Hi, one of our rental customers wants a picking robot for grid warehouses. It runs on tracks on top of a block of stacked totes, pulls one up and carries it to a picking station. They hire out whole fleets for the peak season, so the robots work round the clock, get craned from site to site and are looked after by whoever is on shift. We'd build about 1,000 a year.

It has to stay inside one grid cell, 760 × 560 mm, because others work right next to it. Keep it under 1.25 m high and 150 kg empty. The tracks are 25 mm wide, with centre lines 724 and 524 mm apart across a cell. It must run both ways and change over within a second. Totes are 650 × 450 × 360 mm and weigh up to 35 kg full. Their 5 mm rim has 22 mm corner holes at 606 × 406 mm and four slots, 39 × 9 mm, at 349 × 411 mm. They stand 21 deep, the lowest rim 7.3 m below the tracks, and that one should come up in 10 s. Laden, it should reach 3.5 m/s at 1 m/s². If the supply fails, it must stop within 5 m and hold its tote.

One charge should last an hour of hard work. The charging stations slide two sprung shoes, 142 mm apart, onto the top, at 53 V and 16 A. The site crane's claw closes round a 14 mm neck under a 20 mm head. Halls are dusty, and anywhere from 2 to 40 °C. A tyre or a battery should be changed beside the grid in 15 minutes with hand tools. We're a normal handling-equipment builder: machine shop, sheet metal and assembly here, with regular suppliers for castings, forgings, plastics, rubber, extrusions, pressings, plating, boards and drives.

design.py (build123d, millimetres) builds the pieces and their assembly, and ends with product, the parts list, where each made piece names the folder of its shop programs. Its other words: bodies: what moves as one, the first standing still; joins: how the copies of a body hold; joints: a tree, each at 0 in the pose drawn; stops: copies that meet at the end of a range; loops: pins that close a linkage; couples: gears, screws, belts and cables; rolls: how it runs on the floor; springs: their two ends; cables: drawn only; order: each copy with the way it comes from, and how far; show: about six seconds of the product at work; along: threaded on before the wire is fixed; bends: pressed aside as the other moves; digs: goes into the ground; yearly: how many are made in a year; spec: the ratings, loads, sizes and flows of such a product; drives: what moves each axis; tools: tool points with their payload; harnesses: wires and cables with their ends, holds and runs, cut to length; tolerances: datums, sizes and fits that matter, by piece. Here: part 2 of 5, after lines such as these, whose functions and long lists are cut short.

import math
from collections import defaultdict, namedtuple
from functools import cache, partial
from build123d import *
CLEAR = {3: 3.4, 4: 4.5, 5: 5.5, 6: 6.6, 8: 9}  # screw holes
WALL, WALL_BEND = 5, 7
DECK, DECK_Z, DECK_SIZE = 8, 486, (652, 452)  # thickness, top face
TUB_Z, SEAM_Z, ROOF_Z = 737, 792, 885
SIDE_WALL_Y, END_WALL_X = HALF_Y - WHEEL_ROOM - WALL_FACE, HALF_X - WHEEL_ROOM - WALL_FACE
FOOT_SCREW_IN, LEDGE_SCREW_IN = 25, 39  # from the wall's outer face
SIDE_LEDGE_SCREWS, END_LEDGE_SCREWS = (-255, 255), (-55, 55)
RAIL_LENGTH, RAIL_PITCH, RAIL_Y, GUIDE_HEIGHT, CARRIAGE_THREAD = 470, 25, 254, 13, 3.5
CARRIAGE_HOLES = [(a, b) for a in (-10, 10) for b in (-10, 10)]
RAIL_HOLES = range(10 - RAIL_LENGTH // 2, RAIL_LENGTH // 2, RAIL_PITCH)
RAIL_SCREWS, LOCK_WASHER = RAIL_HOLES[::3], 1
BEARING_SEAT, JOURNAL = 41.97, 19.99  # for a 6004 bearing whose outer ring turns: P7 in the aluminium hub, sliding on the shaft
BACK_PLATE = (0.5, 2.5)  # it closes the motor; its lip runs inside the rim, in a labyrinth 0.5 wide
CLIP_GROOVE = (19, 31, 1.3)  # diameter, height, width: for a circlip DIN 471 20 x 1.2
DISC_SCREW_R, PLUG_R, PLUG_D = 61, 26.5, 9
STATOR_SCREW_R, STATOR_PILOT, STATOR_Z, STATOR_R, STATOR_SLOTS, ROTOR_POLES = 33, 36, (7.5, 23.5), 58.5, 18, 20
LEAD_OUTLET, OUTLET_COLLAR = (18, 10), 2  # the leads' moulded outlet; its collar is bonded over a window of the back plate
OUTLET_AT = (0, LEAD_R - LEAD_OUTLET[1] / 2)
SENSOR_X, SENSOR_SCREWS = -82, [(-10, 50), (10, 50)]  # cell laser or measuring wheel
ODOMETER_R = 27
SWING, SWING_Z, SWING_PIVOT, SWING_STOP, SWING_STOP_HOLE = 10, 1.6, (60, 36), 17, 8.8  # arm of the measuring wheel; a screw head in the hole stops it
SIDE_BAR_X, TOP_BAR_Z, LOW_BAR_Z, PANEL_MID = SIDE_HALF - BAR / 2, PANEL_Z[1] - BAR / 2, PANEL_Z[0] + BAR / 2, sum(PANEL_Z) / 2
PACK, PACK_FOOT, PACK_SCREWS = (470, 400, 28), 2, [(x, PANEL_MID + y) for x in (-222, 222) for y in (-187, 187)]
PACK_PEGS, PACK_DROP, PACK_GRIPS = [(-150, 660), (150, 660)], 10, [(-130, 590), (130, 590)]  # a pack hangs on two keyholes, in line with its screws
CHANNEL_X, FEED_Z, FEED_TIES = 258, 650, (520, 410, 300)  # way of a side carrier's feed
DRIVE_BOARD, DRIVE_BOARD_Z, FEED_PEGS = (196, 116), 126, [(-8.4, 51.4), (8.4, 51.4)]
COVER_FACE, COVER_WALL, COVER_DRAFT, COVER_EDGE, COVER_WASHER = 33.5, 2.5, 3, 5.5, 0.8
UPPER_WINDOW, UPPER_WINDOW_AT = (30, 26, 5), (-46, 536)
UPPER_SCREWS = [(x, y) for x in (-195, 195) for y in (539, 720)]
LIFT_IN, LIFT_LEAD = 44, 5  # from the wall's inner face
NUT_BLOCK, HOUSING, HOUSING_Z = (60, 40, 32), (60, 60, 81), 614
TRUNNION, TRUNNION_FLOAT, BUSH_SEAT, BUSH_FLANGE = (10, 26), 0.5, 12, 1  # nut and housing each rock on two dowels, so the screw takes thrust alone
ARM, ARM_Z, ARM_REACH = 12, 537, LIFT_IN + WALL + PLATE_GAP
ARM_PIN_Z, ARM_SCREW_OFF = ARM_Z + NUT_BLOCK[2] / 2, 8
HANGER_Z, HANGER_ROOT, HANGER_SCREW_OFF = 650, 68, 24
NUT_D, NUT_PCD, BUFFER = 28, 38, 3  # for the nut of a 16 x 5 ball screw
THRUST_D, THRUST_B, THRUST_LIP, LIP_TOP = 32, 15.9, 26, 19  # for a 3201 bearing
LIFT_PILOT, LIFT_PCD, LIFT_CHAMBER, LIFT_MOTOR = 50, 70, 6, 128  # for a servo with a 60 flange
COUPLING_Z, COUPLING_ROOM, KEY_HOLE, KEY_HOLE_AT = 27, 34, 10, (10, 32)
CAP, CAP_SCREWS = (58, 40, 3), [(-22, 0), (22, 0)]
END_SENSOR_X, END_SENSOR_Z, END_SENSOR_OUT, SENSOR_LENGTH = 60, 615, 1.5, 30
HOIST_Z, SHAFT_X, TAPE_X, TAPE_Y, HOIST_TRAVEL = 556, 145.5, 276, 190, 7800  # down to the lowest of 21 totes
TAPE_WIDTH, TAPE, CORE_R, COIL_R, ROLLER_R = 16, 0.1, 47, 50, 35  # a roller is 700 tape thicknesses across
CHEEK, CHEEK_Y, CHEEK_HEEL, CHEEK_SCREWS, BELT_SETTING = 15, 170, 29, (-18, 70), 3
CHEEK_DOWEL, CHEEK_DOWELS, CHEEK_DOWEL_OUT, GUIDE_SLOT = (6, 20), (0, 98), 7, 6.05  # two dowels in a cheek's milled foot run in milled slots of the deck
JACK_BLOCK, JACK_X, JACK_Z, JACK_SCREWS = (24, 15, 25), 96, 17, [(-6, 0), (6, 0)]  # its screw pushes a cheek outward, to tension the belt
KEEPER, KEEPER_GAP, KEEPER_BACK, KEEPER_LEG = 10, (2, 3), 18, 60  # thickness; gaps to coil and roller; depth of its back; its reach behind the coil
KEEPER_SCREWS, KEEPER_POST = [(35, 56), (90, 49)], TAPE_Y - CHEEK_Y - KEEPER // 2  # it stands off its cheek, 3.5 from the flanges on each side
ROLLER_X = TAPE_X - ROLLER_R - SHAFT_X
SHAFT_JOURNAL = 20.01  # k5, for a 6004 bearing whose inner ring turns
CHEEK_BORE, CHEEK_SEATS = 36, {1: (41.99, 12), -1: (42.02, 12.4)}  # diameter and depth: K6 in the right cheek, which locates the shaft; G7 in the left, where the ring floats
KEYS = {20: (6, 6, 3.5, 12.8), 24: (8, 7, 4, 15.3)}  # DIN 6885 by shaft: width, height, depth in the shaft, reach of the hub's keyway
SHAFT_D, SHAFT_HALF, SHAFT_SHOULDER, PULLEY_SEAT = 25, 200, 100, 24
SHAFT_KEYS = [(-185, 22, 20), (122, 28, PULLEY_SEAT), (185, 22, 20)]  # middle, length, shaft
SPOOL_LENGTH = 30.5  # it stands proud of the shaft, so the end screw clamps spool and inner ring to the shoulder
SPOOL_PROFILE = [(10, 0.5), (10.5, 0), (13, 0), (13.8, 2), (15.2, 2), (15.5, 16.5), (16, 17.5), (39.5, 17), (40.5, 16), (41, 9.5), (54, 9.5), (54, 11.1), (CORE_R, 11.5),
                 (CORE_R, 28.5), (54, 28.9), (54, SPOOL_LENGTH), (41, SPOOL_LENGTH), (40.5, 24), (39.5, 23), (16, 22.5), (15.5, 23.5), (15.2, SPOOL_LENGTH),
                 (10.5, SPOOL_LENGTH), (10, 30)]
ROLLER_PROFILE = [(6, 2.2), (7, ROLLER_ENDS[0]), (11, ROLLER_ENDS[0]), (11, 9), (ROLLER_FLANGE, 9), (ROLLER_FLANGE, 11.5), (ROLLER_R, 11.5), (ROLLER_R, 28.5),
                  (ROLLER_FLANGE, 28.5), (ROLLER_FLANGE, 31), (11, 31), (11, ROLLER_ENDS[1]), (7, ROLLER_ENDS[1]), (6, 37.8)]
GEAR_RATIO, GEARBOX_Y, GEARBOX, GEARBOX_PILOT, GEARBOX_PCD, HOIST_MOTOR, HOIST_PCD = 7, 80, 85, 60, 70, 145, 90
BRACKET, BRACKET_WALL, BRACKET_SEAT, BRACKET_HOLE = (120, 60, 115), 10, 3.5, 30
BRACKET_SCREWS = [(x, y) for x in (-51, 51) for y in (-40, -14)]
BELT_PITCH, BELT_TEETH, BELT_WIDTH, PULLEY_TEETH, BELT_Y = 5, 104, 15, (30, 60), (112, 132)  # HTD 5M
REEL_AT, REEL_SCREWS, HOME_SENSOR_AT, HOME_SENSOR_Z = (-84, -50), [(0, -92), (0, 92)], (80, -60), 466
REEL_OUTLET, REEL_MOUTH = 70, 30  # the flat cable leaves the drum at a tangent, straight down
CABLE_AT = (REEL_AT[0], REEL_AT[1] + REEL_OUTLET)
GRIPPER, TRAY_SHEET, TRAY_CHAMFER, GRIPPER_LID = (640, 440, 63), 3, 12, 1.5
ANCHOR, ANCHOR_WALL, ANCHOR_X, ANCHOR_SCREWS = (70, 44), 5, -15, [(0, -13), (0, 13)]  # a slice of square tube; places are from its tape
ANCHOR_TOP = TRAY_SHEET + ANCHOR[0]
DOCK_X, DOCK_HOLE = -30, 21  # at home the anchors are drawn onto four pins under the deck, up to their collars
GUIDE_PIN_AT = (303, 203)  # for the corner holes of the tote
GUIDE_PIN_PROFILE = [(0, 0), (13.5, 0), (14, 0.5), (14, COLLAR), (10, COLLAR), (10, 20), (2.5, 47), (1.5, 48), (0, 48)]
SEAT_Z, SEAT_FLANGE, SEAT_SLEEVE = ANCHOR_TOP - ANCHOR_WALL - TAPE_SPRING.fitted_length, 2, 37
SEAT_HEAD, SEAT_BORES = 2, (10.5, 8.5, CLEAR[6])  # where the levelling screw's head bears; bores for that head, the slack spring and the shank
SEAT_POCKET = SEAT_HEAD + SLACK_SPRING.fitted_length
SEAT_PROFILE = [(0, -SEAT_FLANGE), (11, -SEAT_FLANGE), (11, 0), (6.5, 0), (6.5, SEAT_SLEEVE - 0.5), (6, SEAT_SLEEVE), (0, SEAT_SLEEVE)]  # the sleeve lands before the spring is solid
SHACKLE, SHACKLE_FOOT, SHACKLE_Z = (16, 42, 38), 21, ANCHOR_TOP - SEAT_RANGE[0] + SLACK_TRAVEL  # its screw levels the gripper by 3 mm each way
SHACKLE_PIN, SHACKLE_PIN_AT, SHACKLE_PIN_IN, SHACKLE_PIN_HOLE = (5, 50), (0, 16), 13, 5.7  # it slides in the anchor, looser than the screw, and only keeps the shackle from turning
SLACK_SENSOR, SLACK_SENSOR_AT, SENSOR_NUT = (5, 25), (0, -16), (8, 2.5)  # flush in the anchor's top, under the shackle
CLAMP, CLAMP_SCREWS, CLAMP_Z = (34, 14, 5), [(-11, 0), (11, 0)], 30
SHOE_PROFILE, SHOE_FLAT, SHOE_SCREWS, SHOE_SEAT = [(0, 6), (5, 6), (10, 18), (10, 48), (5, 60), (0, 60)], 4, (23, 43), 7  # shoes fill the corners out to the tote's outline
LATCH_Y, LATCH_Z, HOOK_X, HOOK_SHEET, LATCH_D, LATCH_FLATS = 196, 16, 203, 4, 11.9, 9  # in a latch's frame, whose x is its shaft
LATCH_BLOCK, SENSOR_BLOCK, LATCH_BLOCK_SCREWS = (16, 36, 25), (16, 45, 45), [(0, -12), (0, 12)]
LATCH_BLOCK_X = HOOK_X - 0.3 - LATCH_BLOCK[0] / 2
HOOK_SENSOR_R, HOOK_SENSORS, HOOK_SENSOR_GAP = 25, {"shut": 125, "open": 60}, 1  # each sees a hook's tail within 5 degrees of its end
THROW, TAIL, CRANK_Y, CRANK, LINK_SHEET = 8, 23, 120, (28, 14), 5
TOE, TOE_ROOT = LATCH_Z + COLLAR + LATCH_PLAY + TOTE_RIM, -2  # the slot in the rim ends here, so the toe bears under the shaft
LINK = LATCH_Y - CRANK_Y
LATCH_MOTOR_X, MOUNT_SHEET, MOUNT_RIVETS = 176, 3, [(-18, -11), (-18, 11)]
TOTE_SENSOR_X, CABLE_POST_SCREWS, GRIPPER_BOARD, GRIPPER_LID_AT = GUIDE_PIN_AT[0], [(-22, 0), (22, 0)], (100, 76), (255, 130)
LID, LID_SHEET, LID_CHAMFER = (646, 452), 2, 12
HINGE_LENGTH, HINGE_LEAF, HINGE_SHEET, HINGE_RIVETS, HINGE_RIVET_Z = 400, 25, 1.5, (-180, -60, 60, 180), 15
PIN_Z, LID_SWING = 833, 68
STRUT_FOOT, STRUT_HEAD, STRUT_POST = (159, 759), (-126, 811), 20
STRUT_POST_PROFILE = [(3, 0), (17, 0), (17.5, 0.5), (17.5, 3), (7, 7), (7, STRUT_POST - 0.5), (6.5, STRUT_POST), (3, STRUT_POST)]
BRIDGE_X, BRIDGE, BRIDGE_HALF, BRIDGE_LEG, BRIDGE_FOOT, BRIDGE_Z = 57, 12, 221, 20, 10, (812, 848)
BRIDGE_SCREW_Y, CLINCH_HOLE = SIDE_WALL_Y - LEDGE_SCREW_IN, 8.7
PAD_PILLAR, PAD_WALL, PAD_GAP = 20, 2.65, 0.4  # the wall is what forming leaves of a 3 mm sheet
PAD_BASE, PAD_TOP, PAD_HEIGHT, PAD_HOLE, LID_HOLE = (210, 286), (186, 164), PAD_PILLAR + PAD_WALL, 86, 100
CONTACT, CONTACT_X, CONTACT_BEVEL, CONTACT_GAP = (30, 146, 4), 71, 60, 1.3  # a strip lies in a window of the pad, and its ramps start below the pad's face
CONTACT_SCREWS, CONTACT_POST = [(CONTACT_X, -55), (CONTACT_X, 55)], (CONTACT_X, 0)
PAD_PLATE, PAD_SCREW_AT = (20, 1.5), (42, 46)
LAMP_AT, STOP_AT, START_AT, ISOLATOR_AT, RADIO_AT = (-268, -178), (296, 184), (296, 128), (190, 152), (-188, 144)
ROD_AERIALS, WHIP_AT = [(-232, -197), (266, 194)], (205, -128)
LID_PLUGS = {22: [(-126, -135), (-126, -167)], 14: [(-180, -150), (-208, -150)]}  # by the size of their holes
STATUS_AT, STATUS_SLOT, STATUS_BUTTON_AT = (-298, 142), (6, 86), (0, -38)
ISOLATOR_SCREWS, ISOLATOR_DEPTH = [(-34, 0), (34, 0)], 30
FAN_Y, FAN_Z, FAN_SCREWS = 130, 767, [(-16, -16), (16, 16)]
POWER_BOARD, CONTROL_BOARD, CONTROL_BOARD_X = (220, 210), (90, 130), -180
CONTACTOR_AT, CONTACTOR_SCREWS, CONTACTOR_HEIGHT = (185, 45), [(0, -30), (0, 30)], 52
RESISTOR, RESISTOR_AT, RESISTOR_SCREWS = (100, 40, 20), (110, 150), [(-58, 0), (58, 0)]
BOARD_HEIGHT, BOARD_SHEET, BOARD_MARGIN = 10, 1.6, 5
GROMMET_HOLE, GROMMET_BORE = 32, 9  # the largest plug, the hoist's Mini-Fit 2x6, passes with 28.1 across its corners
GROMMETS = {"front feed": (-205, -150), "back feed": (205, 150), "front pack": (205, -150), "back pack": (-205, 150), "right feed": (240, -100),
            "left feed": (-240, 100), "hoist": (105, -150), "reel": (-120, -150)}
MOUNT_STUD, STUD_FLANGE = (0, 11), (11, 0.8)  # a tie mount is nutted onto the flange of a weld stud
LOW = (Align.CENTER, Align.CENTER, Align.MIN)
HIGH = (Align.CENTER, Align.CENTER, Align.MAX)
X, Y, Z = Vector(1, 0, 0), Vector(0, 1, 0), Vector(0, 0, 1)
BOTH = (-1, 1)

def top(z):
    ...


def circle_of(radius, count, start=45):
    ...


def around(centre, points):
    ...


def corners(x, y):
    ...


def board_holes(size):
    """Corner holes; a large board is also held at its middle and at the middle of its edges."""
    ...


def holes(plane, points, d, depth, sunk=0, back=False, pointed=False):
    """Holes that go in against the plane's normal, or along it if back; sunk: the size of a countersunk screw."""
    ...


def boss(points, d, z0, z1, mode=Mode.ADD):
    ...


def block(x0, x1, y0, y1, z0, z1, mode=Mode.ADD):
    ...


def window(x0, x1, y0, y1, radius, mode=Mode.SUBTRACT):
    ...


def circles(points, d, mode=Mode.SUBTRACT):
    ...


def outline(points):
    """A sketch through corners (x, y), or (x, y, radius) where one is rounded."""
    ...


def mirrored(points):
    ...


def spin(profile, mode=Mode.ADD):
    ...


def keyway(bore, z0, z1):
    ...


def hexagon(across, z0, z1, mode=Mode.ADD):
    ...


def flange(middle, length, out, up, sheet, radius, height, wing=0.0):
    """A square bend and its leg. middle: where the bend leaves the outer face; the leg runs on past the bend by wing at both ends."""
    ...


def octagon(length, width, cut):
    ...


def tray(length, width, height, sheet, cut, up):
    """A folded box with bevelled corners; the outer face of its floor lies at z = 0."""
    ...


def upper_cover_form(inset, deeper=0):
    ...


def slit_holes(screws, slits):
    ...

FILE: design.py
def make_upper_cover():
    with BuildPart() as cover:
        add(upper_cover_form(0))
        add(upper_cover_form(COVER_WALL, 2), mode=Mode.SUBTRACT)
        with BuildSketch(top(COVER_FACE)):
            with Locations(UPPER_WINDOW_AT):
                RectangleRounded(*UPPER_WINDOW)
        extrude(amount=-5, mode=Mode.SUBTRACT)
        slit_holes(UPPER_SCREWS, UPPER_SCREWS)
    return cover.part


# ---------------------------------------------------------------- wheel lift
TRUNNION_SEAT = TRUNNION[0] - 0.02


def make_lift_housing():
    width, depth, height = HOUSING
    with BuildPart() as housing:
        Box(*HOUSING, align=LOW)
        seat, lip, room, pilot = THRUST_D / 2, THRUST_LIP / 2, COUPLING_ROOM / 2, LIFT_PILOT / 2 + 0.02
        spin([(0, 0), (seat + 0.5, 0), (seat, 0.5), (seat, THRUST_B), (lip, THRUST_B), (lip, LIP_TOP), (room, LIP_TOP), (room, height - LIFT_CHAMBER),
              (pilot, height - LIFT_CHAMBER), (pilot, height - 0.5), (pilot + 0.5, height), (0, height)], Mode.SUBTRACT)
        holes(top(height), circle_of(LIFT_PCD / 2, 4), 4, 12)
        holes(Plane.XY, CAP_SCREWS, 4, 11, back=True)
        holes(Plane.YZ.offset(width / 2), [(0, HANGER_Z - HOUSING_Z)], TRUNNION_SEAT, width)
        holes(Plane.XZ.offset(-depth / 2), [KEY_HOLE_AT], KEY_HOLE, depth / 2, back=True)  # for the coupling's key
    return housing.part


def make_bearing_cap():
    with BuildPart() as cap:
        with BuildSketch():
            RectangleRounded(*CAP[:2], 8)
            circles([(0, 0)], THRUST_LIP)
            circles(CAP_SCREWS, CLEAR[4])
        extrude(amount=CAP[2])
    return cap.part


def make_nut_block():
    width, _, height = NUT_BLOCK
    with BuildPart() as part:
        Box(*NUT_BLOCK, align=LOW)
        seat = NUT_D / 2 + 0.02
        spin([(0, 0), (seat, 0), (seat, height - 0.5), (seat + 0.5, height), (0, height)], Mode.SUBTRACT)
        holes(top(height), circle_of(NUT_PCD / 2, 4), 5, 14)
        holes(Plane.YZ.offset(width / 2), [(0, height / 2)], TRUNNION_SEAT, width)
    return part.part


def trunnion_lug(reach, root, screw, off):
    """Carries a bush at the origin; its root is screwed to a plate that lies reach away."""
    eye = NUT_BLOCK[2] / 2
    with BuildPart() as lug:
        with BuildSketch():
            add(outline([(-reach, -root / 2), (12, -eye, 12), (12, eye, 12), (-reach, root / 2)]))
            circles([(0, 0)], BUSH_SEAT)
        extrude(amount=ARM / 2, both=True)
        holes(Plane.YZ.offset(-reach), [(side * off, 0) for side in BOTH], screw, 3 * screw, back=True)
    return lug.part


def make_lift_arm():
    return trunnion_lug(ARM_REACH, NUT_BLOCK[2], 6, ARM_SCREW_OFF)


def make_lift_hanger():
    return trunnion_lug(LIFT_IN, HANGER_ROOT, 5, HANGER_SCREW_OFF)


# ---------------------------------------------------------------- hoist
def hoist_cheek(hand):
    """Carries one bearing of a spool shaft, one guide roller and their keeper."""
    base, (seat, depth) = DECK_Z - HOIST_Z, CHEEK_SEATS[hand]
    shape = [(-CHEEK_HEEL, base), (ROLLER_X + 14, base), (ROLLER_X + 14, 56, 16), (25, 66, 20), (-CHEEK_HEEL, 22, 26)]
    with BuildPart() as cheek:
        with BuildSketch():
            add(outline([(hand * p[0], *p[1:]) for p in shape]))
            circles([(0, 0)], CHEEK_BORE)
            circles([(hand * ROLLER_X, 0)], 8)
            circles([(hand * x, y) for x, y in KEEPER_SCREWS], 5)
            window(hand * 32, hand * 78, base + 22, 40, 10)
        extrude(amount=-CHEEK)
        spin([(0, 0), (seat / 2 + 0.5, 0), (seat / 2, -0.5), (seat / 2, -depth), (0, -depth)], Mode.SUBTRACT)
        foot = Plane.XZ.offset(-base)
        holes(foot, [(hand * x, -CHEEK / 2) for x in CHEEK_SCREWS], 6, 14)
        holes(foot, [(hand * x, -CHEEK / 2) for x in CHEEK_DOWELS], CHEEK_DOWEL[0] - 0.02, 15, pointed=True)
    return cheek.part


def make_right_cheek():
    return hoist_cheek(1)


def make_left_cheek():
    return hoist_cheek(-1)


def make_jack_block():
    with BuildPart() as part:
        Box(*JACK_BLOCK, align=LOW)
        holes(Plane.YZ.offset(JACK_BLOCK[0] / 2), [(0, JACK_Z)], 6, JACK_BLOCK[0])
        holes(Plane.XY, JACK_SCREWS, 5, 10, back=True)
    return part.part


def make_tape_keeper():
    """Reaches between the flanges of spool and roller, so that a slack tape can't leave them. The origin is the spool's axis."""
    coil, hood = COIL_R + KEEPER_GAP[0], ROLLER_R + KEEPER_GAP[1]
    lean = 90 - math.degrees(math.asin((coil - hood) / ROLLER_X))
    back, nose = coil + KEEPER_BACK, hood + KEEPER_BACK
    with BuildPart() as keeper:
        with BuildSketch():
            add(outline([(-back, -KEEPER_LEG, 8), (-coil, -KEEPER_LEG, 3), (-coil, 0), (ROLLER_X + nose, 0, 3), (ROLLER_X + nose, nose - 3, 45), (3, back + 1, 20),
                         (-back, back + 1, back)]))
            circles([(0, 0)], 2 * coil)
            circles([(ROLLER_X, 0)], 2 * hood)
            add(outline([(0, 0), (ROLLER_X, 0), *around((ROLLER_X, 0), circle_of(hood, 1, lean)), *circle_of(coil, 1, lean)]), mode=Mode.SUBTRACT)
            circles(KEEPER_SCREWS, CLEAR[5])
        extrude(amount=KEEPER / 2, both=True)
    return keeper.part


SHAFT_END = [(SHAFT_D / 2, SHAFT_SHOULDER), ((PULLEY_SEAT - 0.01) / 2, SHAFT_SHOULDER), ((PULLEY_SEAT - 0.01) / 2, CHEEK_Y - 12), (SHAFT_JOURNAL / 2, CHEEK_Y - 12),
             (SHAFT_JOURNAL / 2, CHEEK_Y), (JOURNAL / 2, CHEEK_Y), (JOURNAL / 2, SHAFT_HALF - 1), (9, SHAFT_HALF), (0, SHAFT_HALF)]


def make_spool_shaft():
    with BuildPart() as shaft:
        spin([(r, -z) for r, z in SHAFT_END[::-1]] + SHAFT_END)
        for side in BOTH:
            holes(top(side * SHAFT_HALF), [(0, 0)], 8, 20, back=side < 0)
        for middle, length, d in SHAFT_KEYS:
            with Locations((0, 0, middle)):
                add(make_key(length, d), mode=Mode.SUBTRACT)
    return shaft.part


def make_spool():
    with BuildPart() as spool:
        spin(SPOOL_PROFILE)
        keyway(20, 0, SPOOL_LENGTH)
        holes(Plane.YZ.offset(CORE_R), [(0, TAPE_Y - CHEEK_Y)], 4, 14, sunk=4.2)  # the tape's end lies under this screw's head
    return spool.part


def make_guide_roller():
    with BuildPart() as roller:
        spin(ROLLER_PROFILE)
    return roller.part


BRACKET_SECTION = [(BRACKET_WALL - BRACKET[1], 0, 1), (BRACKET_WALL, 0, 1), (BRACKET_WALL, BRACKET[2], 1), (0, BRACKET[2], 1), (0, BRACKET_WALL, 6),
                   (BRACKET_WALL - BRACKET[1], BRACKET_WALL, 1)]


def make_hoist_bracket():
    axis = (0, HOIST_Z - DECK_Z)
    with BuildPart() as bracket:
        with BuildSketch(Plane.YZ):
            add(outline(BRACKET_SECTION))
        extrude(amount=BRACKET[0] / 2, both=True)
        holes(Plane.XZ, [axis], GEARBOX_PILOT + 0.04, BRACKET_SEAT)
        holes(Plane.XZ, [axis], BRACKET_HOLE, BRACKET_WALL)
        holes(Plane.XZ, around(axis, circle_of(GEARBOX_PCD / 2, 4)), CLEAR[6], BRACKET_WALL)
        holes(top(BRACKET_WALL), BRACKET_SCREWS, CLEAR[6], BRACKET_WALL)
    return bracket.part


# ---------------------------------------------------------------- gripper
def both_halves(points):
    return [(side * x, side * y) for side in BOTH for x, y in points]


def by_latches(points):
    """Places in a latch's frame, as they lie on the tray for both latches."""
    return both_halves([(y, -x) for x, y in points])


ANCHOR_HOLES = [p for at in corners(TAPE_X, TAPE_Y) for p in around(at, ANCHOR_SCREWS)]
LATCH_BLOCK_HOLES = [p for side in BOTH for p in around((side * LATCH_BLOCK_X, LATCH_Y), LATCH_BLOCK_SCREWS)]
GRIPPER_STANDOFFS, GRIPPER_LID_SCREWS = board_holes(GRIPPER_BOARD), corners(*GRIPPER_LID_AT)
TAB_IN = 2 * TRAY_SHEET + TRAY_CHAMFER / 2 - math.sqrt(2) * TRAY_SHEET
TRAY_TABS = [Plane((a * (GRIPPER[0] / 2 - TAB_IN), b * (GRIPPER[1] / 2 - TAB_IN), 0), (-b, a, 0), (a, b, 0)) for a in BOTH for b in BOTH]  # outer faces of the corners


def make_gripper_tray():
    with BuildPart() as part:
        tray(*GRIPPER, TRAY_SHEET, TRAY_CHAMFER, Z)
        with BuildSketch():
            with Locations(*corners(LATCH_Y - 14, HOOK_X + HOOK_SHEET / 2)):
                RectangleRounded(44, 6, 2)
            circles(corners(*GUIDE_PIN_AT), CLEAR[6], Mode.ADD)
            circles(corners(TAPE_X, TAPE_Y), 12, Mode.ADD)  # for the key of a levelling screw
            circles(ANCHOR_HOLES, CLEAR[5], Mode.ADD)
            circles(by_latches(LATCH_BLOCK_HOLES) + around(CABLE_AT, CABLE_POST_SCREWS) + GRIPPER_LID_SCREWS, CLEAR[4], Mode.ADD)
            circles(by_latches(around((LATCH_MOTOR_X, CRANK_Y), MOUNT_RIVETS)), 4.1, Mode.ADD)
            circles(both_halves([(TOTE_SENSOR_X, 0)]), 8.2, Mode.ADD)
            circles(GRIPPER_STANDOFFS, 4.2, Mode.ADD)
        extrude(amount=TRAY_SHEET, mode=Mode.SUBTRACT)
        for tab in TRAY_TABS:
            holes(tab, [(0, z) for z in SHOE_SCREWS], 4, TRAY_SHEET)
    return part.part


def make_gripper_lid():
    with BuildPart() as lid:
        with BuildSketch():
            add(outline([(*p, 4) for p in octagon(*GRIPPER[:2], TRAY_CHAMFER + 2)]))
            with Locations(*corners(TAPE_X + ANCHOR_X, TAPE_Y)):
                RectangleRounded(ANCHOR[0] + 3, ANCHOR[1] + 3, 1, mode=Mode.SUBTRACT)
            with Locations(CABLE_AT):
                RectangleRounded(32, 20, 2, mode=Mode.SUBTRACT)
            circles(GRIPPER_LID_SCREWS, CLEAR[4])
        extrude(amount=GRIPPER_LID)
    return lid.part


def make_corner_shoe():
    """Slides in the corner of the grid's uprights; its flat, toward -y, lies on the tray."""
    with BuildPart() as shoe:
        spin(SHOE_PROFILE)
        split(bisect_by=Plane.XZ.offset(SHOE_FLAT), keep=Keep.BOTTOM)
        holes(Plane.XZ.offset(SHOE_FLAT), [(0, z) for z in SHOE_SCREWS], CLEAR[4], SHOE_SEAT)
        holes(Plane.XZ.offset(SHOE_FLAT - SHOE_SEAT), [(0, z) for z in SHOE_SCREWS], 8, 10)
    return shoe.part


def make_tape_anchor():
    with BuildPart() as anchor:
        with BuildSketch(Plane.XZ):
            with Locations((ANCHOR_X, TRAY_SHEET + ANCHOR[0] / 2)):
                Rectangle(ANCHOR[0], ANCHOR[0])
                Rectangle(ANCHOR[0] - 2 * ANCHOR_WALL, ANCHOR[0] - 2 * ANCHOR_WALL, mode=Mode.SUBTRACT)
        extrude(amount=ANCHOR[1] / 2, both=True)
        holes(top(ANCHOR_TOP), [(DOCK_X, 0)], DOCK_HOLE, ANCHOR_WALL)
        holes(top(ANCHOR_TOP), [(0, 0)], CLEAR[6], ANCHOR_WALL)
        holes(top(ANCHOR_TOP), [SHACKLE_PIN_AT], SHACKLE_PIN_HOLE, ANCHOR_WALL)
        holes(top(ANCHOR_TOP), [SLACK_SENSOR_AT], SLACK_SENSOR[0], ANCHOR_WALL)
        holes(top(TRAY_SHEET), [(0, 0)], 12, ANCHOR_WALL, back=True)
        holes(top(TRAY_SHEET), ANCHOR_SCREWS, 5, ANCHOR_WALL, back=True)
    return anchor.part


def make_spring_seat():
    with BuildPart() as seat:
        spin(SEAT_PROFILE)
        for d, z in zip(SEAT_BORES, (SEAT_HEAD, SEAT_POCKET, SEAT_SLEEVE)):
            holes(top(-SEAT_FLANGE), [(0, 0)], d, z + SEAT_FLANGE, back=True)
    return seat.part


SHACKLE_SECTION = [(-SHACKLE[0] / 2, 0, 1), (SHACKLE[0] / 2, 0, 1), (SHACKLE[0] / 2, SHACKLE_FOOT, 1), (0, SHACKLE_FOOT, 1), (0, SHACKLE[2], 1), (-SHACKLE[0] / 2, SHACKLE[2], 5)]


def make_tape_shackle():
    """The tape is clamped in line with the levelling screw."""
    with BuildPart() as shackle:
        with BuildSketch(Plane.XZ):
            add(outline(SHACKLE_SECTION))
        extrude(amount=SHACKLE[1] / 2, both=True)
        holes(Plane.XY, [(0, 0)], 6, 18, back=True)
        holes(Plane.XY, [SHACKLE_PIN_AT], SHACKLE_PIN[0] - 0.02, SHACKLE_PIN_IN + 2, back=True, pointed=True)
        holes(Plane.YZ, around((0, CLAMP_Z), CLAMP_SCREWS), 4, SHACKLE[0] / 2)
    return shackle.part


def make_tape_clamp():
    with BuildPart() as clamp:
        with BuildSketch():
            RectangleRounded(*CLAMP[:2], 2)
            circles(CLAMP_SCREWS, CLEAR[4])
        extrude(amount=CLAMP[2])
    return clamp.part


def make_guide_pin():
    with BuildPart() as pin:
        spin(GUIDE_PIN_PROFILE)
        holes(Plane.XY, [(0, 0)], 6, 19, back=True)
    return pin.part


def make_latch_block(size=LATCH_BLOCK):
    with BuildPart() as part:
        Box(*size, align=LOW)
        holes(Plane.YZ.offset(size[0] / 2), [(0, LATCH_Z - TRAY_SHEET)], 12, size[0])
        holes(Plane.XY, LATCH_BLOCK_SCREWS, 4, 14, back=True)
    return part.part


HOOK_SENSOR_AT = [circle_of(HOOK_SENSOR_R, 1, angle)[0] for angle in HOOK_SENSORS.values()]


def make_sensor_block():
    with BuildPart() as part:
        add(make_latch_block(SENSOR_BLOCK))
        holes(Plane.YZ.offset(SENSOR_BLOCK[0] / 2), around((0, LATCH_Z - TRAY_SHEET), HOOK_SENSOR_AT), 8, SENSOR_BLOCK[0])
    return part.part


LATCH_HALF = HOOK_X + HOOK_SHEET - 0.2
LATCH_PROFILE = [(0, -LATCH_HALF), (5.5, -LATCH_HALF), (LATCH_D / 2, 0.45 - LATCH_HALF), (LATCH_D / 2, LATCH_HALF - 0.45), (5.5, LATCH_HALF), (0, LATCH_HALF)]


def make_latch_shaft():
    with BuildPart() as shaft:
        spin(LATCH_PROFILE)
        for side in BOTH:
            holes(top(side * LATCH_HALF), [(0, 0)], 4, 13, back=side < 0)
            block(-6, 6, LATCH_FLATS / 2, 6, side * HOOK_X, side * LATCH_HALF, Mode.SUBTRACT)
    return shaft.part


def make_latch_hook():
    """The toe bears right under the shaft, so the load can't turn it; the tail takes the link."""
    with BuildPart() as hook:
        with BuildSketch():
            add(outline([(-16, -TOE - 11, 5), (1, -TOE - 11, 2), (6, -TOE - 4, 2), (6, -TOE, 1), (-5, -TOE, 2), (-5, -11, 3), (11, -11, 9), (11, 8, 8),
                         (3 - THROW, TAIL + 7, 5), (-16, TAIL + 7, 6)]))
            with BuildSketch(mode=Mode.SUBTRACT):
                Circle(6.05)
                window(-7, 7, LATCH_FLATS / 2 + 0.05, 7, 0)
            circles([(-THROW, TAIL)], 4)
        extrude(amount=HOOK_SHEET)
    return hook.part


def make_latch_link():
    with BuildPart() as link:
        with BuildSketch():
            SlotCenterToCenter(LINK, 13)
            circles([(-LINK / 2, 0), (LINK / 2, 0)], 5.03)
        extrude(amount=LINK_SHEET)
    return link.part


CRANK_PROFILE = [(4, 0.5), (4.5, 0), (CRANK[0] / 2 - 0.5, 0), (CRANK[0] / 2, 0.5), (CRANK[0] / 2, CRANK[1]), (4, CRANK[1])]


def make_latch_crank():
    with BuildPart() as crank:
        spin(CRANK_PROFILE)
        holes(top(CRANK[1]), [(-THROW, 0)], 4, CRANK[1])
        holes(Plane.YZ.offset(CRANK[0] / 2), [(0, CRANK[1] / 2)], 4, CRANK[0] / 2)
    return crank.part


def make_motor_mount():
    axis = (0, LATCH_Z + TAIL - TRAY_SHEET)
    with BuildPart() as mount:
        with BuildSketch():
            add(outline([(-28, -20, 3), (-MOUNT_SHEET - 1, -20), (-MOUNT_SHEET - 1, 20), (-28, 20, 3)]))
            circles(MOUNT_RIVETS, 4.1)
        extrude(amount=MOUNT_SHEET)
        flange((-MOUNT_SHEET - 1, 0, 0), 40, X, Z, MOUNT_SHEET, MOUNT_SHEET + 1, axis[1] + 19)
        holes(Plane.YZ.offset(MOUNT_SHEET), [axis], 22.2, MOUNT_SHEET)
        holes(Plane.YZ.offset(MOUNT_SHEET), around(axis, circle_of(LATCH_MOTOR_PCD / 2, LATCH_MOTOR_N)), CLEAR[3], MOUNT_SHEET)
    return mount.part


# ---------------------------------------------------------------- tub and lid
TUB_SCREWS = ([(x, side * BRIDGE_SCREW_Y) for side in BOTH for x in SIDE_LEDGE_SCREWS]
              + [(side * (END_WALL_X - LEDGE_SCREW_IN), y) for side in BOTH for y in END_LEDGE_SCREWS])
TUB_STANDOFFS = board_holes(POWER_BOARD) + around((CONTROL_BOARD_X, 0), board_holes(CONTROL_BOARD))

def make_tub():
    fans = [(side * FAN_Y, FAN_Z - TUB_Z) for side in BOTH]
    with BuildPart() as tub:
        tray(*LID, SEAM_Z - TUB_Z, LID_SHEET, LID_CHAMFER, Z)
        with BuildSketch():
            for wall, turn in ((END_WALL_X, 0), (SIDE_WALL_Y, 90)):  # the tub lifts out over the lift motors and their sockets
                with PolarLocations(wall - WALL - LIFT_IN - 3.5, 2, turn):
                    RectangleRounded(71, 64, 4)
            circles(list(GROMMETS.values()), GROMMET_HOLE, Mode.ADD)
            circles(TUB_SCREWS, CLEAR[5], Mode.ADD)
            circles(corners(BRIDGE_X, BRIDGE_SCREW_Y), CLEAR[6], Mode.ADD)
            circles(TUB_STANDOFFS, 4.2, Mode.ADD)
            circles(around(CONTACTOR_AT, CONTACTOR_SCREWS) + around(RESISTOR_AT, RESISTOR_SCREWS), CLEAR[4], Mode.ADD)
        extrude(amount=LID_SHEET, mode=Mode.SUBTRACT)
        with BuildSketch(Plane.YZ.offset(LID[0] / 2)):
            with Locations(*fans), GridLocations(11, 11, 8, 2):
                Circle(3.75)
            circles([p for fan in fans for p in around(fan, FAN_SCREWS)], CLEAR[3], Mode.ADD)
        extrude(amount=-LID_SHEET, mode=Mode.SUBTRACT)
        holes(Plane.YZ.offset(-LID[0] / 2), [(y, SEAM_Z - TUB_Z - HINGE_RIVET_Z) for y in HINGE_RIVETS], 4.1, LID_SHEET, back=True)
        holes(Plane.XZ.offset(-LID[1] / 2), [(STRUT_FOOT[0], STRUT_FOOT[1] - TUB_Z)], CLEAR[6], LID_SHEET, back=True)
    return tub.part


def make_lid():
    with BuildPart() as lid:
        tray(*LID, ROOF_Z - SEAM_Z, LID_SHEET, LID_CHAMFER, -Z)
        with BuildSketch():
            Circle(LID_HOLE / 2)
            circles(both_halves([CONTACT_POST]), 20, Mode.ADD)
            circles(both_halves(CONTACT_SCREWS) + corners(*PAD_SCREW_AT), CLEAR[4], Mode.ADD)
            for d, places in LID_PLUGS.items():
                circles(places, d, Mode.ADD)
            with Locations(STATUS_AT):
                RectangleRounded(*STATUS_SLOT, 1)
            circles([LAMP_AT, STOP_AT, START_AT, RADIO_AT], 22.3, Mode.ADD)  # for 22 mm panel devices, IEC 60947-5-1
            circles(ROD_AERIALS + [WHIP_AT], 8.2, Mode.ADD)
            circles([ISOLATOR_AT], 52, Mode.ADD)
            circles(around(ISOLATOR_AT, ISOLATOR_SCREWS), CLEAR[5], Mode.ADD)
        extrude(amount=-LID_SHEET, mode=Mode.SUBTRACT)
        holes(Plane.YZ.offset(-LID[0] / 2), [(y, SEAM_Z - ROOF_Z + HINGE_RIVET_Z) for y in HINGE_RIVETS], 4.1, LID_SHEET, back=True)
        holes(Plane.XZ.offset(-LID[1] / 2), [(STRUT_HEAD[0], STRUT_HEAD[1] - ROOF_Z)], CLEAR[6], LID_SHEET, back=True)
        holes(Plane.XZ.offset(LID[1] / 2), [(side * BRIDGE_X, PIN_Z - ROOF_Z) for side in BOTH], 7.5, LID[1])
    return lid.part


def make_strut_post():
    """Its wide foot spreads the strut's moment over the sheet."""
    with BuildPart() as post:
        spin(STRUT_POST_PROFILE)
    return post.part


def pad_form(inset, deeper=0):
    """The solid under the charge pad: steep along the robot, with long ramps across it for the charger's shoes."""
    with BuildPart() as form:
        for plane, base, crown, mode in ((Plane.XZ, PAD_BASE[0], PAD_TOP[0], Mode.ADD), (Plane.YZ, PAD_BASE[1], PAD_TOP[1], Mode.INTERSECT)):
            run = (base - crown) / 2 / PAD_HEIGHT
            foot = base / 2 - inset * math.hypot(1, run)
            with BuildSketch(plane):
                add(outline(mirrored([(foot + run * deeper, -deeper), (foot - run * (PAD_HEIGHT - inset), PAD_HEIGHT - inset)])))
            extrude(amount=LID[1], both=True, mode=mode)
        fillet([e for e in form.edges() if e.center().Z > 1 - deeper], 6 - inset)
    return form.part


CONTACT_WINDOW = (CONTACT[0] + 2 * CONTACT_GAP, CONTACT[1] + 2 * CONTACT_GAP, 4.2)


def make_charge_pad():
    with BuildPart() as pad:
        add(pad_form(0))
        add(pad_form(PAD_WALL, 2), mode=Mode.SUBTRACT)
        split(bisect_by=top(PAD_GAP))  # the pad stands on its pillars, not on its trimmed rim
        holes(top(PAD_HEIGHT), [(0, 0)], PAD_HOLE, 5)
        holes(top(PAD_HEIGHT), corners(*PAD_SCREW_AT), CLEAR[4], 5)
        with BuildSketch(top(PAD_HEIGHT)):
            with Locations(*both_halves([CONTACT_POST])):
                RectangleRounded(*CONTACT_WINDOW)
        extrude(amount=-PAD_WALL, mode=Mode.SUBTRACT)
    return pad.part


def make_charge_contact():
    width, length, thick = CONTACT
    with BuildPart() as contact:
        with BuildSketch(Plane.YZ.offset(CONTACT_X)):
            add(outline(mirrored([(length / 2, 0), (length / 2 - thick * math.tan(math.radians(CONTACT_BEVEL)), thick)])))
        extrude(amount=width / 2, both=True)
        holes(top(thick), CONTACT_SCREWS + [CONTACT_POST], CLEAR[4], thick, sunk=4.2)  # the heads lie under the face on which the shoe slides
    return contact.part


def bare_board(size, pegs=()):
    with BuildPart() as board:
        with BuildSketch():
            Rectangle(*size)
            circles(board_holes(size), 3.2)
            if pegs:
                circles(pegs, 3)
        extrude(amount=BOARD_SHEET)
    return board.part


def make_power_board():
    return bare_board(POWER_BOARD)


def make_control_board():
    return bare_board(CONTROL_BOARD)


def make_drive_board():
    return bare_board(DRIVE_BOARD, FEED_PEGS)


def make_gripper_board():
    return bare_board(GRIPPER_BOARD)


# ---------------------------------------------------------------- standard parts
CAP_HEAD, BUTTON_HEAD, KEY_SIZE = {3: 5.5, 4: 7, 5: 8.5, 6: 10, 8: 13}, {3: 5.7, 4: 7.6, 5: 9.5, 6: 10.5, 8: 14}, {3: 2, 4: 2.5, 5: 3, 6: 4, 8: 5}
NUT_SIZE = {3: (5.5, 2.4), 4: (7, 3.2), 5: (8, 4.7), 6: (10, 5.2), 8: (13, 4), 16: (24, 14.8)}  # across flats, height


def make_screw(head, d, length):
    with BuildPart() as screw:
        shank = [(0, -length), (0.39 * d, -length), (d / 2, 0.11 * d - length)]
        if head == "cap":
            crown = [(d / 2, 0), (CAP_HEAD[d] / 2, 0), (CAP_HEAD[d] / 2, d), (0, d)]
        elif head == "button":
            r = BUTTON_HEAD[d] / 2
            crown = [(d / 2, 0), (r, 0), (0.95 * r, 0.18 * d), (0.45 * r, 0.55 * d), (0, 0.55 * d)]
        elif head == "sunk":
            crown = [(d / 2, -0.62 * d), (1.12 * d, 0), (0, 0)]
        else:
            crown = [(d / 2, 0), (0, 0)]
        spin(shank + crown)
        hexagon(d / 2 if head == "set" else KEY_SIZE[d], crown[-1][1] - 0.42 * d, crown[-1][1], Mode.SUBTRACT)
    return screw.part


def make_hexagon_screw(d, length, head):
    with BuildPart() as screw:
        spin([(0, -length), (0.39 * d, -length), (d / 2, 0.11 * d - length), (d / 2, 0), (0, 0)])
        hexagon(NUT_SIZE[d][0], 0, head)
    return screw.part


def make_carriage_screw(length):
    with BuildPart() as screw:
        with Locations((0, 0, LOCK_WASHER)):
            add(make_screw("cap", 3, length))
        boss([(0, 0)], 5.6, 0, LOCK_WASHER)
    return screw.part


def make_shoulder_screw(d, length):
    thread, tail, head, height = {5: (4, 8, 9, 4), 6: (5, 6, 10, 4.5), 8: (6, 11, 13, 5.5), 10: (8, 13, 16, 7)}[d]
    with BuildPart() as screw:
        spin([(0, -tail), (thread / 2, -tail), (thread / 2, 0), (d / 2 - 0.02, 0), (d / 2 - 0.02, length), (head / 2, length), (head / 2, length + height),
              (0, length + height)])
        hexagon(KEY_SIZE[thread], length + 0.4 * height, length + height, Mode.SUBTRACT)
    return screw.part


def make_flanged_bush():
    with BuildPart() as bush:
        spin([(5.01, -11), (5.8, -11), (6.025, -10.4), (6.025, 0), (9, 0), (9, 1), (5.01, 1)])
    return bush.part


def make_blanking_plug():
    r = PLUG_D / 2
    with BuildPart() as part:
        spin([(0, 0), (r - 0.3, 0), (r + 0.3, 1.2), (r - 0.1, 1.3), (r + 0.3, 2.5), (r - 0.1, 2.6), (r - 0.1, 3.8), (0, 3.8)])
    return part.part


def make_lock_nut():
    with BuildPart() as nut:
        hexagon(19, 1, 8)
        boss([(0, 0)], 17, 0, 1)
        holes(top(8), [(0, 0)], 12, 8)
    return nut.part


def make_ring(bore, outside, height):
    with BuildPart() as ring:
        spin([(bore / 2, 0), (outside / 2, 0), (outside / 2, height), (bore / 2, height)])
    return ring.part


def make_nut(d, across=None, height=None):
    across, height = (across, height) if across else NUT_SIZE[d]
    with BuildPart() as nut:
        hexagon(across, 0, height)
        holes(top(height), [(0, 0)], d, height)
    return nut.part


def make_terminal_nut(d):
    with BuildPart() as nut:
        add(make_ring(d + 0.2, NUT_SIZE[d][0] + 1.5, LOCK_WASHER))
        with Locations((0, 0, LOCK_WASHER)):
            add(make_nut(d))
    return nut.part


def make_square_washer():
    with BuildPart() as washer:
        with BuildSketch():
            RectangleRounded(PAD_PLATE[0], PAD_PLATE[0], 1.5)
            circles([(0, 0)], CLEAR[4])
        extrude(amount=PAD_PLATE[1])
    return washer.part


def make_lid_plug(d):
    r = d / 2
    with BuildPart() as part:
        spin([(r - 1.5, -5), (r - 0.5, -5), (r + 0.4, -LID_SHEET), (r, -LID_SHEET), (r, 0), (r + 1.5, 0), (r + 1, 1), (0, 1.6), (0, 0), (r - 1.5, 0)])
    return part.part


def make_weld_stud():
    with BuildPart() as stud:
        boss([(0, 0)], STUD_FLANGE[0], 0, STUD_FLANGE[1])
        boss([(0, 0)], 4, 0, 8)
    return stud.part


def make_standoff(d, length, stud):
    """Tapped at the top; a stud below, or tapped there too."""
    with BuildPart() as standoff:
        hexagon(NUT_SIZE[d][0] + (d > 3), 0, length)
        holes(top(length), [(0, 0)], d, min(9, length - 1))
        if stud:
            boss([(0, 0)], d, -stud, 0)
        else:
            holes(Plane.XY, [(0, 0)], d, 9, back=True)
    return standoff.part


def make_clinch_nut():
    with BuildPart() as nut:
        spin([(3, -0.9), (CLINCH_HOLE / 2, -0.9), (CLINCH_HOLE / 2, 0), (5.5, 0), (5.5, 4), (3, 4)])
    return nut.part


def make_rivet(grip):
    with BuildPart() as rivet:
        head = [(2, 0), (3.5, 0), (2.2, 1.8), (0, 2.4)]
        spin(head + [(r, -grip - z) for r, z in head[::-1]])
    return rivet.part


def make_key(length, d=20):
    width, height, depth, _ = KEYS[d]
    with BuildPart() as key:
        with BuildSketch(Plane.YZ.offset(d / 2 - depth)):
            SlotOverall(length, width, rotation=90)
        extrude(amount=height)
    return key.part


def make_dowel(d, length):
    with BuildPart() as dowel:
        spin([(0, 0), (0.45 * d, 0), (d / 2, 0.15 * d), (d / 2, length - 0.05 * d), (0.45 * d, length), (0, length)])
    return dowel.part


def make_circlip():
    with BuildPart() as clip:
        with BuildSketch():
            circles([(0, -0.5)], 23.2, Mode.ADD)
            circles([(-3, 11.2), (3, 11.2)], 4.4, Mode.ADD)
            circles([(0, 0)], CLIP_GROOVE[0])
            circles([(-3, 11.4), (3, 11.4)], 2)
            window(-0.9, 0.9, 0, 15, 0)
        extrude(amount=1.2)
    return clip.part


def make_o_ring():
    with BuildPart() as ring:
        Torus(ODOMETER_R - 2, 2)
    return ring.part


def make_buffer():
    with BuildPart() as buffer:
        Box(ARM, 10, BUFFER, align=HIGH)
    return buffer.part


def make_grommet(bore, sheet=LID_SHEET, flare=0):
    r, waist = GROMMET_HOLE / 2, [(bore / 2, sheet / 2 + 1), (bore / 2, sheet / 2 - 1)] if flare else []
    with BuildPart() as grommet:
        spin([(bore / 2 + flare, -3), (r, -3), (r + 1.5, 0), (r, 0), (r, sheet), (r + 3, sheet), (r + 2, sheet + 3), (bore / 2 + flare, sheet + 3), *waist])
    return grommet.part


def make_tie_mount():
    with BuildPart() as mount:
        block(-7, 7, -5, MOUNT_STUD[1] + 7, 0, 2)
        block(-4, 4, -3, 3, 2, 5)
        block(-2.5, 2.5, -3, 3, 2, 3.8, Mode.SUBTRACT)
        boss([MOUNT_STUD], CLEAR[4], 0, 2, Mode.SUBTRACT)
        boss([MOUNT_STUD], STUD_FLANGE[0] + 0.4, 0, STUD_FLANGE[1], Mode.SUBTRACT)
    return mount.part


# ---------------------------------------------------------------- bought units
def make_stator_stack():
    with BuildPart() as stack:
        with BuildSketch(top(STATOR_Z[0])):
            Circle(STATOR_R)
            Circle(38, mode=Mode.SUBTRACT)
            with PolarLocations(0, STATOR_SLOTS):
                Polygon((42, -3.8), (54.3, -6), (56, -1.3), (60, -1.3), (60, 1.3), (56, 1.3), (54.3, 6), (42, 3.8), align=None, mode=Mode.SUBTRACT)
        extrude(amount=STATOR_Z[1] - STATOR_Z[0])
    return stack.part


def make_stator_windings():
    low, high = STATOR_Z
    with BuildPart() as windings:
        with Locations((0, 0, (low + high) / 2)), PolarLocations(48.7, STATOR_SLOTS, 180 / STATOR_SLOTS):
            Box(11, 14.4, high - low + 8)
            Box(11, 7.3, high - low, mode=Mode.SUBTRACT)
        spin([(44, low - 4.5), (48, low - 4.5), (48, low - 3), (44, low - 3)])
        with Locations((*OUTLET_AT, low - 3)):  # moulded outlet of the leads
            Box(*LEAD_OUTLET, 10, align=HIGH)
        with Locations((*OUTLET_AT, BACK_PLATE[1])):
            Box(LEAD_OUTLET[0] + 2 * OUTLET_COLLAR, LEAD_OUTLET[1] + 2 * OUTLET_COLLAR, 1.5, align=LOW)
    return windings.part


def make_stator_sensors():
    with BuildPart() as board:
        spin([(28.5, 24), (38.2, 24), (38.2, STATOR_Z[1]), (41.5, STATOR_Z[1]), (41.5, 25.2), (28.5, 25.2)])
        with Locations((0, 0, 25.2)), PolarLocations(33, 3, 90):
            Box(5, 6, 1.3, align=LOW)
    return board.part


def make_magnet_ring():
    with BuildPart() as rotor:
        with BuildSketch(top(6)):
            Circle(66)
            Circle(STATOR_R + 0.6, mode=Mode.SUBTRACT)
            with PolarLocations(60, ROTOR_POLES):
                Rectangle(4, 3, mode=Mode.SUBTRACT)
        extrude(amount=19)
    return rotor.part


def make_guide_rail():
    with BuildPart() as rail:
        with BuildSketch(Plane.XZ):
            add(outline(mirrored([(6, 0), (6, 4), (5, 5.2), (6, 6.4), (6, 8)])))
        extrude(amount=RAIL_LENGTH / 2, both=True)
        with Locations(*[(0, y, 8) for y in RAIL_HOLES]):
            CounterBoreHole(1.75, 3, 4.5)
    return rail.part


def make_guide_carriage():
    with BuildPart() as carriage:
        block(-13.5, 13.5, -16, 16, 3, GUIDE_HEIGHT)
        block(-13, 13, -22.7, 22.7, 3, GUIDE_HEIGHT - 0.5)
        with BuildSketch(Plane.XZ):
            add(outline(mirrored([(6.1, 0), (6.1, 4), (5.1, 5.2), (6.1, 6.4), (6.1, 8.1)])))
        extrude(amount=23, both=True, mode=Mode.SUBTRACT)
        holes(top(GUIDE_HEIGHT), CARRIAGE_HOLES, 3, CARRIAGE_THREAD)
    return carriage.part


def servo(size, length, pilot, pcd, screw, shaft):
    """A servo's case: flange face at z = 0, body above it, corners relieved for the screws."""
    half = size / 2
    with BuildPart() as case:
        with BuildSketch():
            RectangleRounded(size, size, 4)
        extrude(amount=length)
        with Locations(*[(x, y, 8) for x, y in corners(half, half)]):
            Box(size * 0.36, size * 0.36, length, align=LOW, mode=Mode.SUBTRACT)
        boss([(0, 0)], pilot, -3, 0)
        boss([(0, 0)], shaft + 0.06, -3, length * 0.6, Mode.SUBTRACT)
        holes(top(8), circle_of(pcd / 2, 4), CLEAR[screw], 8)
    return case.part


def make_lift_motor():
    with BuildPart() as motor:
        add(servo(60, LIFT_MOTOR, LIFT_PILOT, LIFT_PCD, 4, 14))
        block(-10, 10, 30, 37, LIFT_MOTOR - 14, LIFT_MOTOR - 4)  # socket: supply and bus
        block(-9, 9, 30, 33, 22, 30)  # socket: end sensors
    return motor.part


def make_motor_shaft(d, out, inside):
    with BuildPart() as shaft:
        spin([(0, -out), (d / 2 - 0.5, -out), (d / 2, 0.5 - out), (d / 2, inside), (0, inside)])
    return shaft.part


def make_ball_screw():
    with BuildPart() as screw:
        spin([(0, -100), (7, -100), (8, -99), (8, 0), (6, 0), (6, 26), (5, 26), (5, 38), (0, 38)])
        hexagon(6, -100, -94, Mode.SUBTRACT)  # holds the screw while its lock nut is tightened
    return screw.part


def make_ball_nut():
    with BuildPart() as nut:
        spin([(8.02, -NUT_BLOCK[2]), (NUT_D / 2, -NUT_BLOCK[2]), (NUT_D / 2, 0), (24, 0), (24, 10), (8.02, 10)])
        block(-24, 24, -20, 20, -NUT_BLOCK[2], 10, Mode.INTERSECT)
        holes(top(10), circle_of(NUT_PCD / 2, 4) + circle_of(NUT_PCD / 2, 2, 0), CLEAR[5], 10)
    return nut.part


def make_coupling():
    with BuildPart() as coupling:
        spin([(5, 0), (15, 0), (15, 11), (14.5, 11), (14.5, 24), (15, 24), (15, 35), (7, 35), (7, 17.5), (5, 17.5)])
        for z in (0, 25):  # slit and clamp screw of each hub
            block(0, 15, -0.5, 0.5, z, z + 10, Mode.SUBTRACT)
            holes(Plane.XZ.offset(-15), [(KEY_HOLE_AT[0], z + 5)], 6, 8, back=True)
    return coupling.part


def make_proximity_sensor(d=8, length=SENSOR_LENGTH):
    with BuildPart() as sensor:
        spin([(0, 0), (d / 2, 0), (d / 2, length - 4), (3 * d / 8, length - 4), (5 * d / 16, length), (0, length)])
    return sensor.part


def make_cell_laser():
    with BuildPart() as laser:
        block(-15, 15, 24, 56, 0, 16)
        holes(top(16), SENSOR_SCREWS, CLEAR[3], 16)
        holes(Plane.XZ.offset(-24), [(0, 10)], 7, 1)
    return laser.part


def make_odometer():
    with BuildPart() as encoder:
        boss([(0, ODOMETER_R)], 30, SWING_Z, 16)
        block(-15, 15, ODOMETER_R, 56, SWING_Z + SWING, 16)  # flange
        holes(top(16), SENSOR_SCREWS, CLEAR[3], 16)
        holes(top(16), [(0, ODOMETER_R)], 6.06, 12)
    return encoder.part


def make_battery_pack():
    with BuildPart() as pack:
        with BuildSketch(top(PACK_FOOT)):
            with Locations((0, PANEL_MID)):
                RectangleRounded(*PACK[:2], 6)
            window(PACK[0] / 2 - 5, CHANNEL_X + 16, 450, 520, 3, Mode.ADD)  # terminal box with the fuse
        extrude(amount=PACK[2] - PACK_FOOT)
        boss(PACK_SCREWS, 20, 0, PACK_FOOT)
        with Locations(*[(x, y, PACK[2]) for x, y in PACK_SCREWS]):
            CounterBoreHole(CLEAR[5] / 2, 5, PACK[2] - 10)
        for width, z0, z1 in ((6, 0, 11.5), (11, 11.5, 18)):  # keyholes
            with BuildSketch(top(z0)):
                with Locations(*around((0, -PACK_DROP / 2), PACK_PEGS)):
                    SlotCenterToCenter(PACK_DROP, width, rotation=90)
            extrude(amount=z1 - z0, mode=Mode.SUBTRACT)
        boss(around((0, -PACK_DROP), PACK_PEGS), 11, 0, 18, Mode.SUBTRACT)
        with BuildSketch(top(PACK[2])):  # hand grips
            with Locations(*PACK_GRIPS):
                RectangleRounded(100, 30, 8)
        extrude(amount=-22, mode=Mode.SUBTRACT)
    return pack.part


def make_hoist_motor():
    with BuildPart() as motor:
        add(servo(80, HOIST_MOTOR, 70, HOIST_PCD, 5, 19))
        block(-24, 24, 40, 52, HOIST_MOTOR - 75, HOIST_MOTOR - 25)  # sockets
    return motor.part


def make_gearbox():
    with BuildPart() as case:
        boss([(0, 0)], 80, 0, GEARBOX - 25)
        with BuildSketch(top(GEARBOX)):
            RectangleRounded(80, 80, 4)
        extrude(amount=-25)
        boss([(0, 0)], GEARBOX_PILOT, -3, 0)
        spin([(0, -3), (10.03, -3), (10.03, 40), (14.03, 40), (14.03, GEARBOX - 4), (35.02, GEARBOX - 4), (35.02, GEARBOX), (0, GEARBOX)], Mode.SUBTRACT)
        holes(Plane.XY, circle_of(GEARBOX_PCD / 2, 4), 6, 12, back=True)
        holes(top(GEARBOX), circle_of(HOIST_PCD / 2, 4), 5, 12)
    return case.part


OUTPUT_KEY = (GEARBOX_Y - sum(BELT_Y) / 2, 50)  # middle, length


def make_gearbox_output():
    with BuildPart() as shaft:
        add(make_motor_shaft(20, 70, 40))
        with Locations((0, 0, OUTPUT_KEY[0])):
            add(make_key(OUTPUT_KEY[1]), mode=Mode.SUBTRACT)
    return shaft.part


def make_gearbox_input():
    with BuildPart() as hub:
        add(make_ring(19, 28, 38))
        block(-0.5, 0.5, 0, 14, 14, 38, Mode.SUBTRACT)  # slit of the clamping hub
    return hub.part


def make_pulley(teeth, bore):
    """HTD 5M for a belt 15 wide, bored with a keyway; the belt's middle is at z = 0 and the hub above it."""
    tip = teeth * BELT_PITCH / math.tau - 0.57
    with BuildPart() as pulley:
        with BuildSketch():
            Circle(tip)
            with PolarLocations(tip, teeth):
                SlotOverall(4.32, 3.2, mode=Mode.SUBTRACT)
        extrude(amount=8.5, both=True)
        for z in (-10, 8.5):
            boss([(0, 0)], 2 * tip + 4.5, z, z + 1.5)
        boss([(0, 0)], bore + 13, 10, 18)
        holes(top(18), [(0, 0)], bore, 28)
        keyway(bore, -10, 18)
        holes(Plane.XZ, [(0, 14)], 5, bore / 2 + 7)
    return pulley.part


def make_belt():
    radii = [teeth * BELT_PITCH / math.tau for teeth in PULLEY_TEETH]
    lean = math.asin((radii[0] - radii[1]) / SHAFT_X)
    with BuildPart() as belt:
        for over, mode in ((1.17, Mode.ADD), (-0.57, Mode.SUBTRACT)):
            ends = [(x + (r + over) * math.sin(lean), (r + over) * math.cos(lean)) for x, r in zip((0, SHAFT_X), radii)]
            with BuildSketch():
                with BuildLine():
                    Line(*ends)
                    ThreePointArc(ends[1], (SHAFT_X + radii[1] + over, 0), (ends[1][0], -ends[1][1]))
                    Line((ends[1][0], -ends[1][1]), (ends[0][0], -ends[0][1]))
                    ThreePointArc((ends[0][0], -ends[0][1]), (-radii[0] - over, 0), ends[0])
                make_face()
            extrude(amount=BELT_WIDTH / 2, both=True, mode=mode)
    return belt.part


def make_cable_reel():
    """Its drum turns about x."""
    with BuildPart() as reel:
        with BuildSketch(Plane.YZ):
            add(outline(mirrored([(100, 0), (100, 4), (80, 4, 2), (80, 170, 78)])))
        extrude(amount=22, both=True)
        with BuildSketch(Plane.YZ.offset(-22)):  # slip ring, with its socket
            circles([(0, 90)], 44, Mode.ADD)
            window(-10, 10, 100, 116, 0, Mode.ADD)
        extrude(amount=-24)
        holes(top(4), REEL_SCREWS, CLEAR[5], 4)
        block(-9, 9, REEL_OUTLET - 4, REEL_OUTLET + 4, 0, REEL_MOUTH, Mode.SUBTRACT)  # outlet, in the drum's plane
    return reel.part


def make_cable_post():
    with BuildPart() as post:
        block(-28, 28, -8, 8, 0, 10)
        block(-14, 14, -8, 8, 10, GRIPPER[2] + 4)
        holes(Plane.XY, CABLE_POST_SCREWS, 4, 10, back=True)
    return post.part


LATCH_MOTOR_D = 36  # gearbox diameter
LATCH_MOTOR_MOTOR = 35.8  # motor diameter
LATCH_MOTOR_GEAR = 39.5  # gearbox length, longer with each stage
LATCH_MOTOR_CAN = 57  # motor length behind it
LATCH_MOTOR_ENC = 14  # encoder's length behind the motor, without its plug; 0 without one
LATCH_MOTOR_SHAFT = 8  # shaft diameter
LATCH_MOTOR_FLAT = 7  # shaft thickness at the flat
LATCH_MOTOR_CUT = 15  # length of the flat
LATCH_MOTOR_E = 20  # shaft length from the front face
LATCH_MOTOR_BOSS = 22  # centring boss diameter
LATCH_MOTOR_BH = 2.5  # centring boss height
LATCH_MOTOR_PCD = 28  # bolt circle
LATCH_MOTOR_N = 4  # tapped holes
LATCH_MOTOR_MS = 3  # thread of the holes
LATCH_MOTOR_DEEP = 7  # depth of the holes


def make_latch_motor_gearbox():
    with BuildPart() as box:
        with Locations((0, 0, -LATCH_MOTOR_GEAR / 2)):
            Cylinder(LATCH_MOTOR_D / 2, LATCH_MOTOR_GEAR)
        chamfer(box.edges(), 0.4)
        with BuildSketch(Plane.XY.offset(-LATCH_MOTOR_DEEP - 1), Plane.XY.offset(2 - LATCH_MOTOR_GEAR)):
            Circle(LATCH_MOTOR_D / 2)
            Circle(LATCH_MOTOR_D / 2 - 0.4, mode=Mode.SUBTRACT)
        extrude(amount=0.5, mode=Mode.SUBTRACT)  # joints of front cover, ring gear and motor flange
        with Locations((0, 0, LATCH_MOTOR_BH / 2)):
            Cylinder(LATCH_MOTOR_BOSS / 2, LATCH_MOTOR_BH)
        with PolarLocations(LATCH_MOTOR_PCD / 2, LATCH_MOTOR_N, 45):
            Cylinder(LATCH_MOTOR_MS / 2, 2 * LATCH_MOTOR_DEEP, mode=Mode.SUBTRACT)
        Cylinder(LATCH_MOTOR_SHAFT / 2 + 0.1, 2 * LATCH_MOTOR_DEEP, mode=Mode.SUBTRACT)
    return box.part


def make_latch_motor_motor():
    end = -LATCH_MOTOR_GEAR - LATCH_MOTOR_CAN
    with BuildPart() as motor:
        with Locations((0, 0, end + LATCH_MOTOR_CAN / 2)):
            Cylinder(LATCH_MOTOR_MOTOR / 2, LATCH_MOTOR_CAN)
        fillet(motor.edges().group_by(Axis.Z)[0], LATCH_MOTOR_MOTOR * 0.03)
        with Locations((0, 0, end + LATCH_MOTOR_CAN * 0.45)):
            Cylinder(LATCH_MOTOR_MOTOR / 2 + 0.08, LATCH_MOTOR_CAN * 0.6)  # flux ring rolled round the can
        if LATCH_MOTOR_ENC:
            with Locations((0, 0, end - LATCH_MOTOR_ENC / 2)):
                Cylinder(LATCH_MOTOR_MOTOR * 0.45, LATCH_MOTOR_ENC)  # encoder under its cap
            with Locations((0, -LATCH_MOTOR_MOTOR * 0.2, end - LATCH_MOTOR_ENC - 2)):
                Box(15, 5, 5)  # six-way plug
            with Locations((0, -LATCH_MOTOR_MOTOR * 0.2, end - LATCH_MOTOR_ENC - 3)):
                Box(13, 3.6, 4, mode=Mode.SUBTRACT)
        else:
            with Locations((0, 0, end - 1)):
                Cylinder(LATCH_MOTOR_MOTOR * 0.16, 2)  # rear bearing
            with Locations((LATCH_MOTOR_MOTOR * 0.33, 0, end - 2.5), (-LATCH_MOTOR_MOTOR * 0.33, 0, end - 2.5)):
                Box(0.5, LATCH_MOTOR_MOTOR * 0.09, 7)  # terminals
    return motor.part


def make_latch_motor_shaft():
    with BuildPart() as shaft:
        with Locations((0, 0, (LATCH_MOTOR_E - LATCH_MOTOR_DEEP) / 2)):
            Cylinder(LATCH_MOTOR_SHAFT / 2, LATCH_MOTOR_E + LATCH_MOTOR_DEEP)
        chamfer(shaft.edges().group_by(Axis.Z)[-1], 0.4)
        with Locations((LATCH_MOTOR_FLAT, 0, LATCH_MOTOR_E - LATCH_MOTOR_CUT / 2)):
            Box(LATCH_MOTOR_SHAFT, LATCH_MOTOR_SHAFT, LATCH_MOTOR_CUT, mode=Mode.SUBTRACT)  # the flat
    return shaft.part
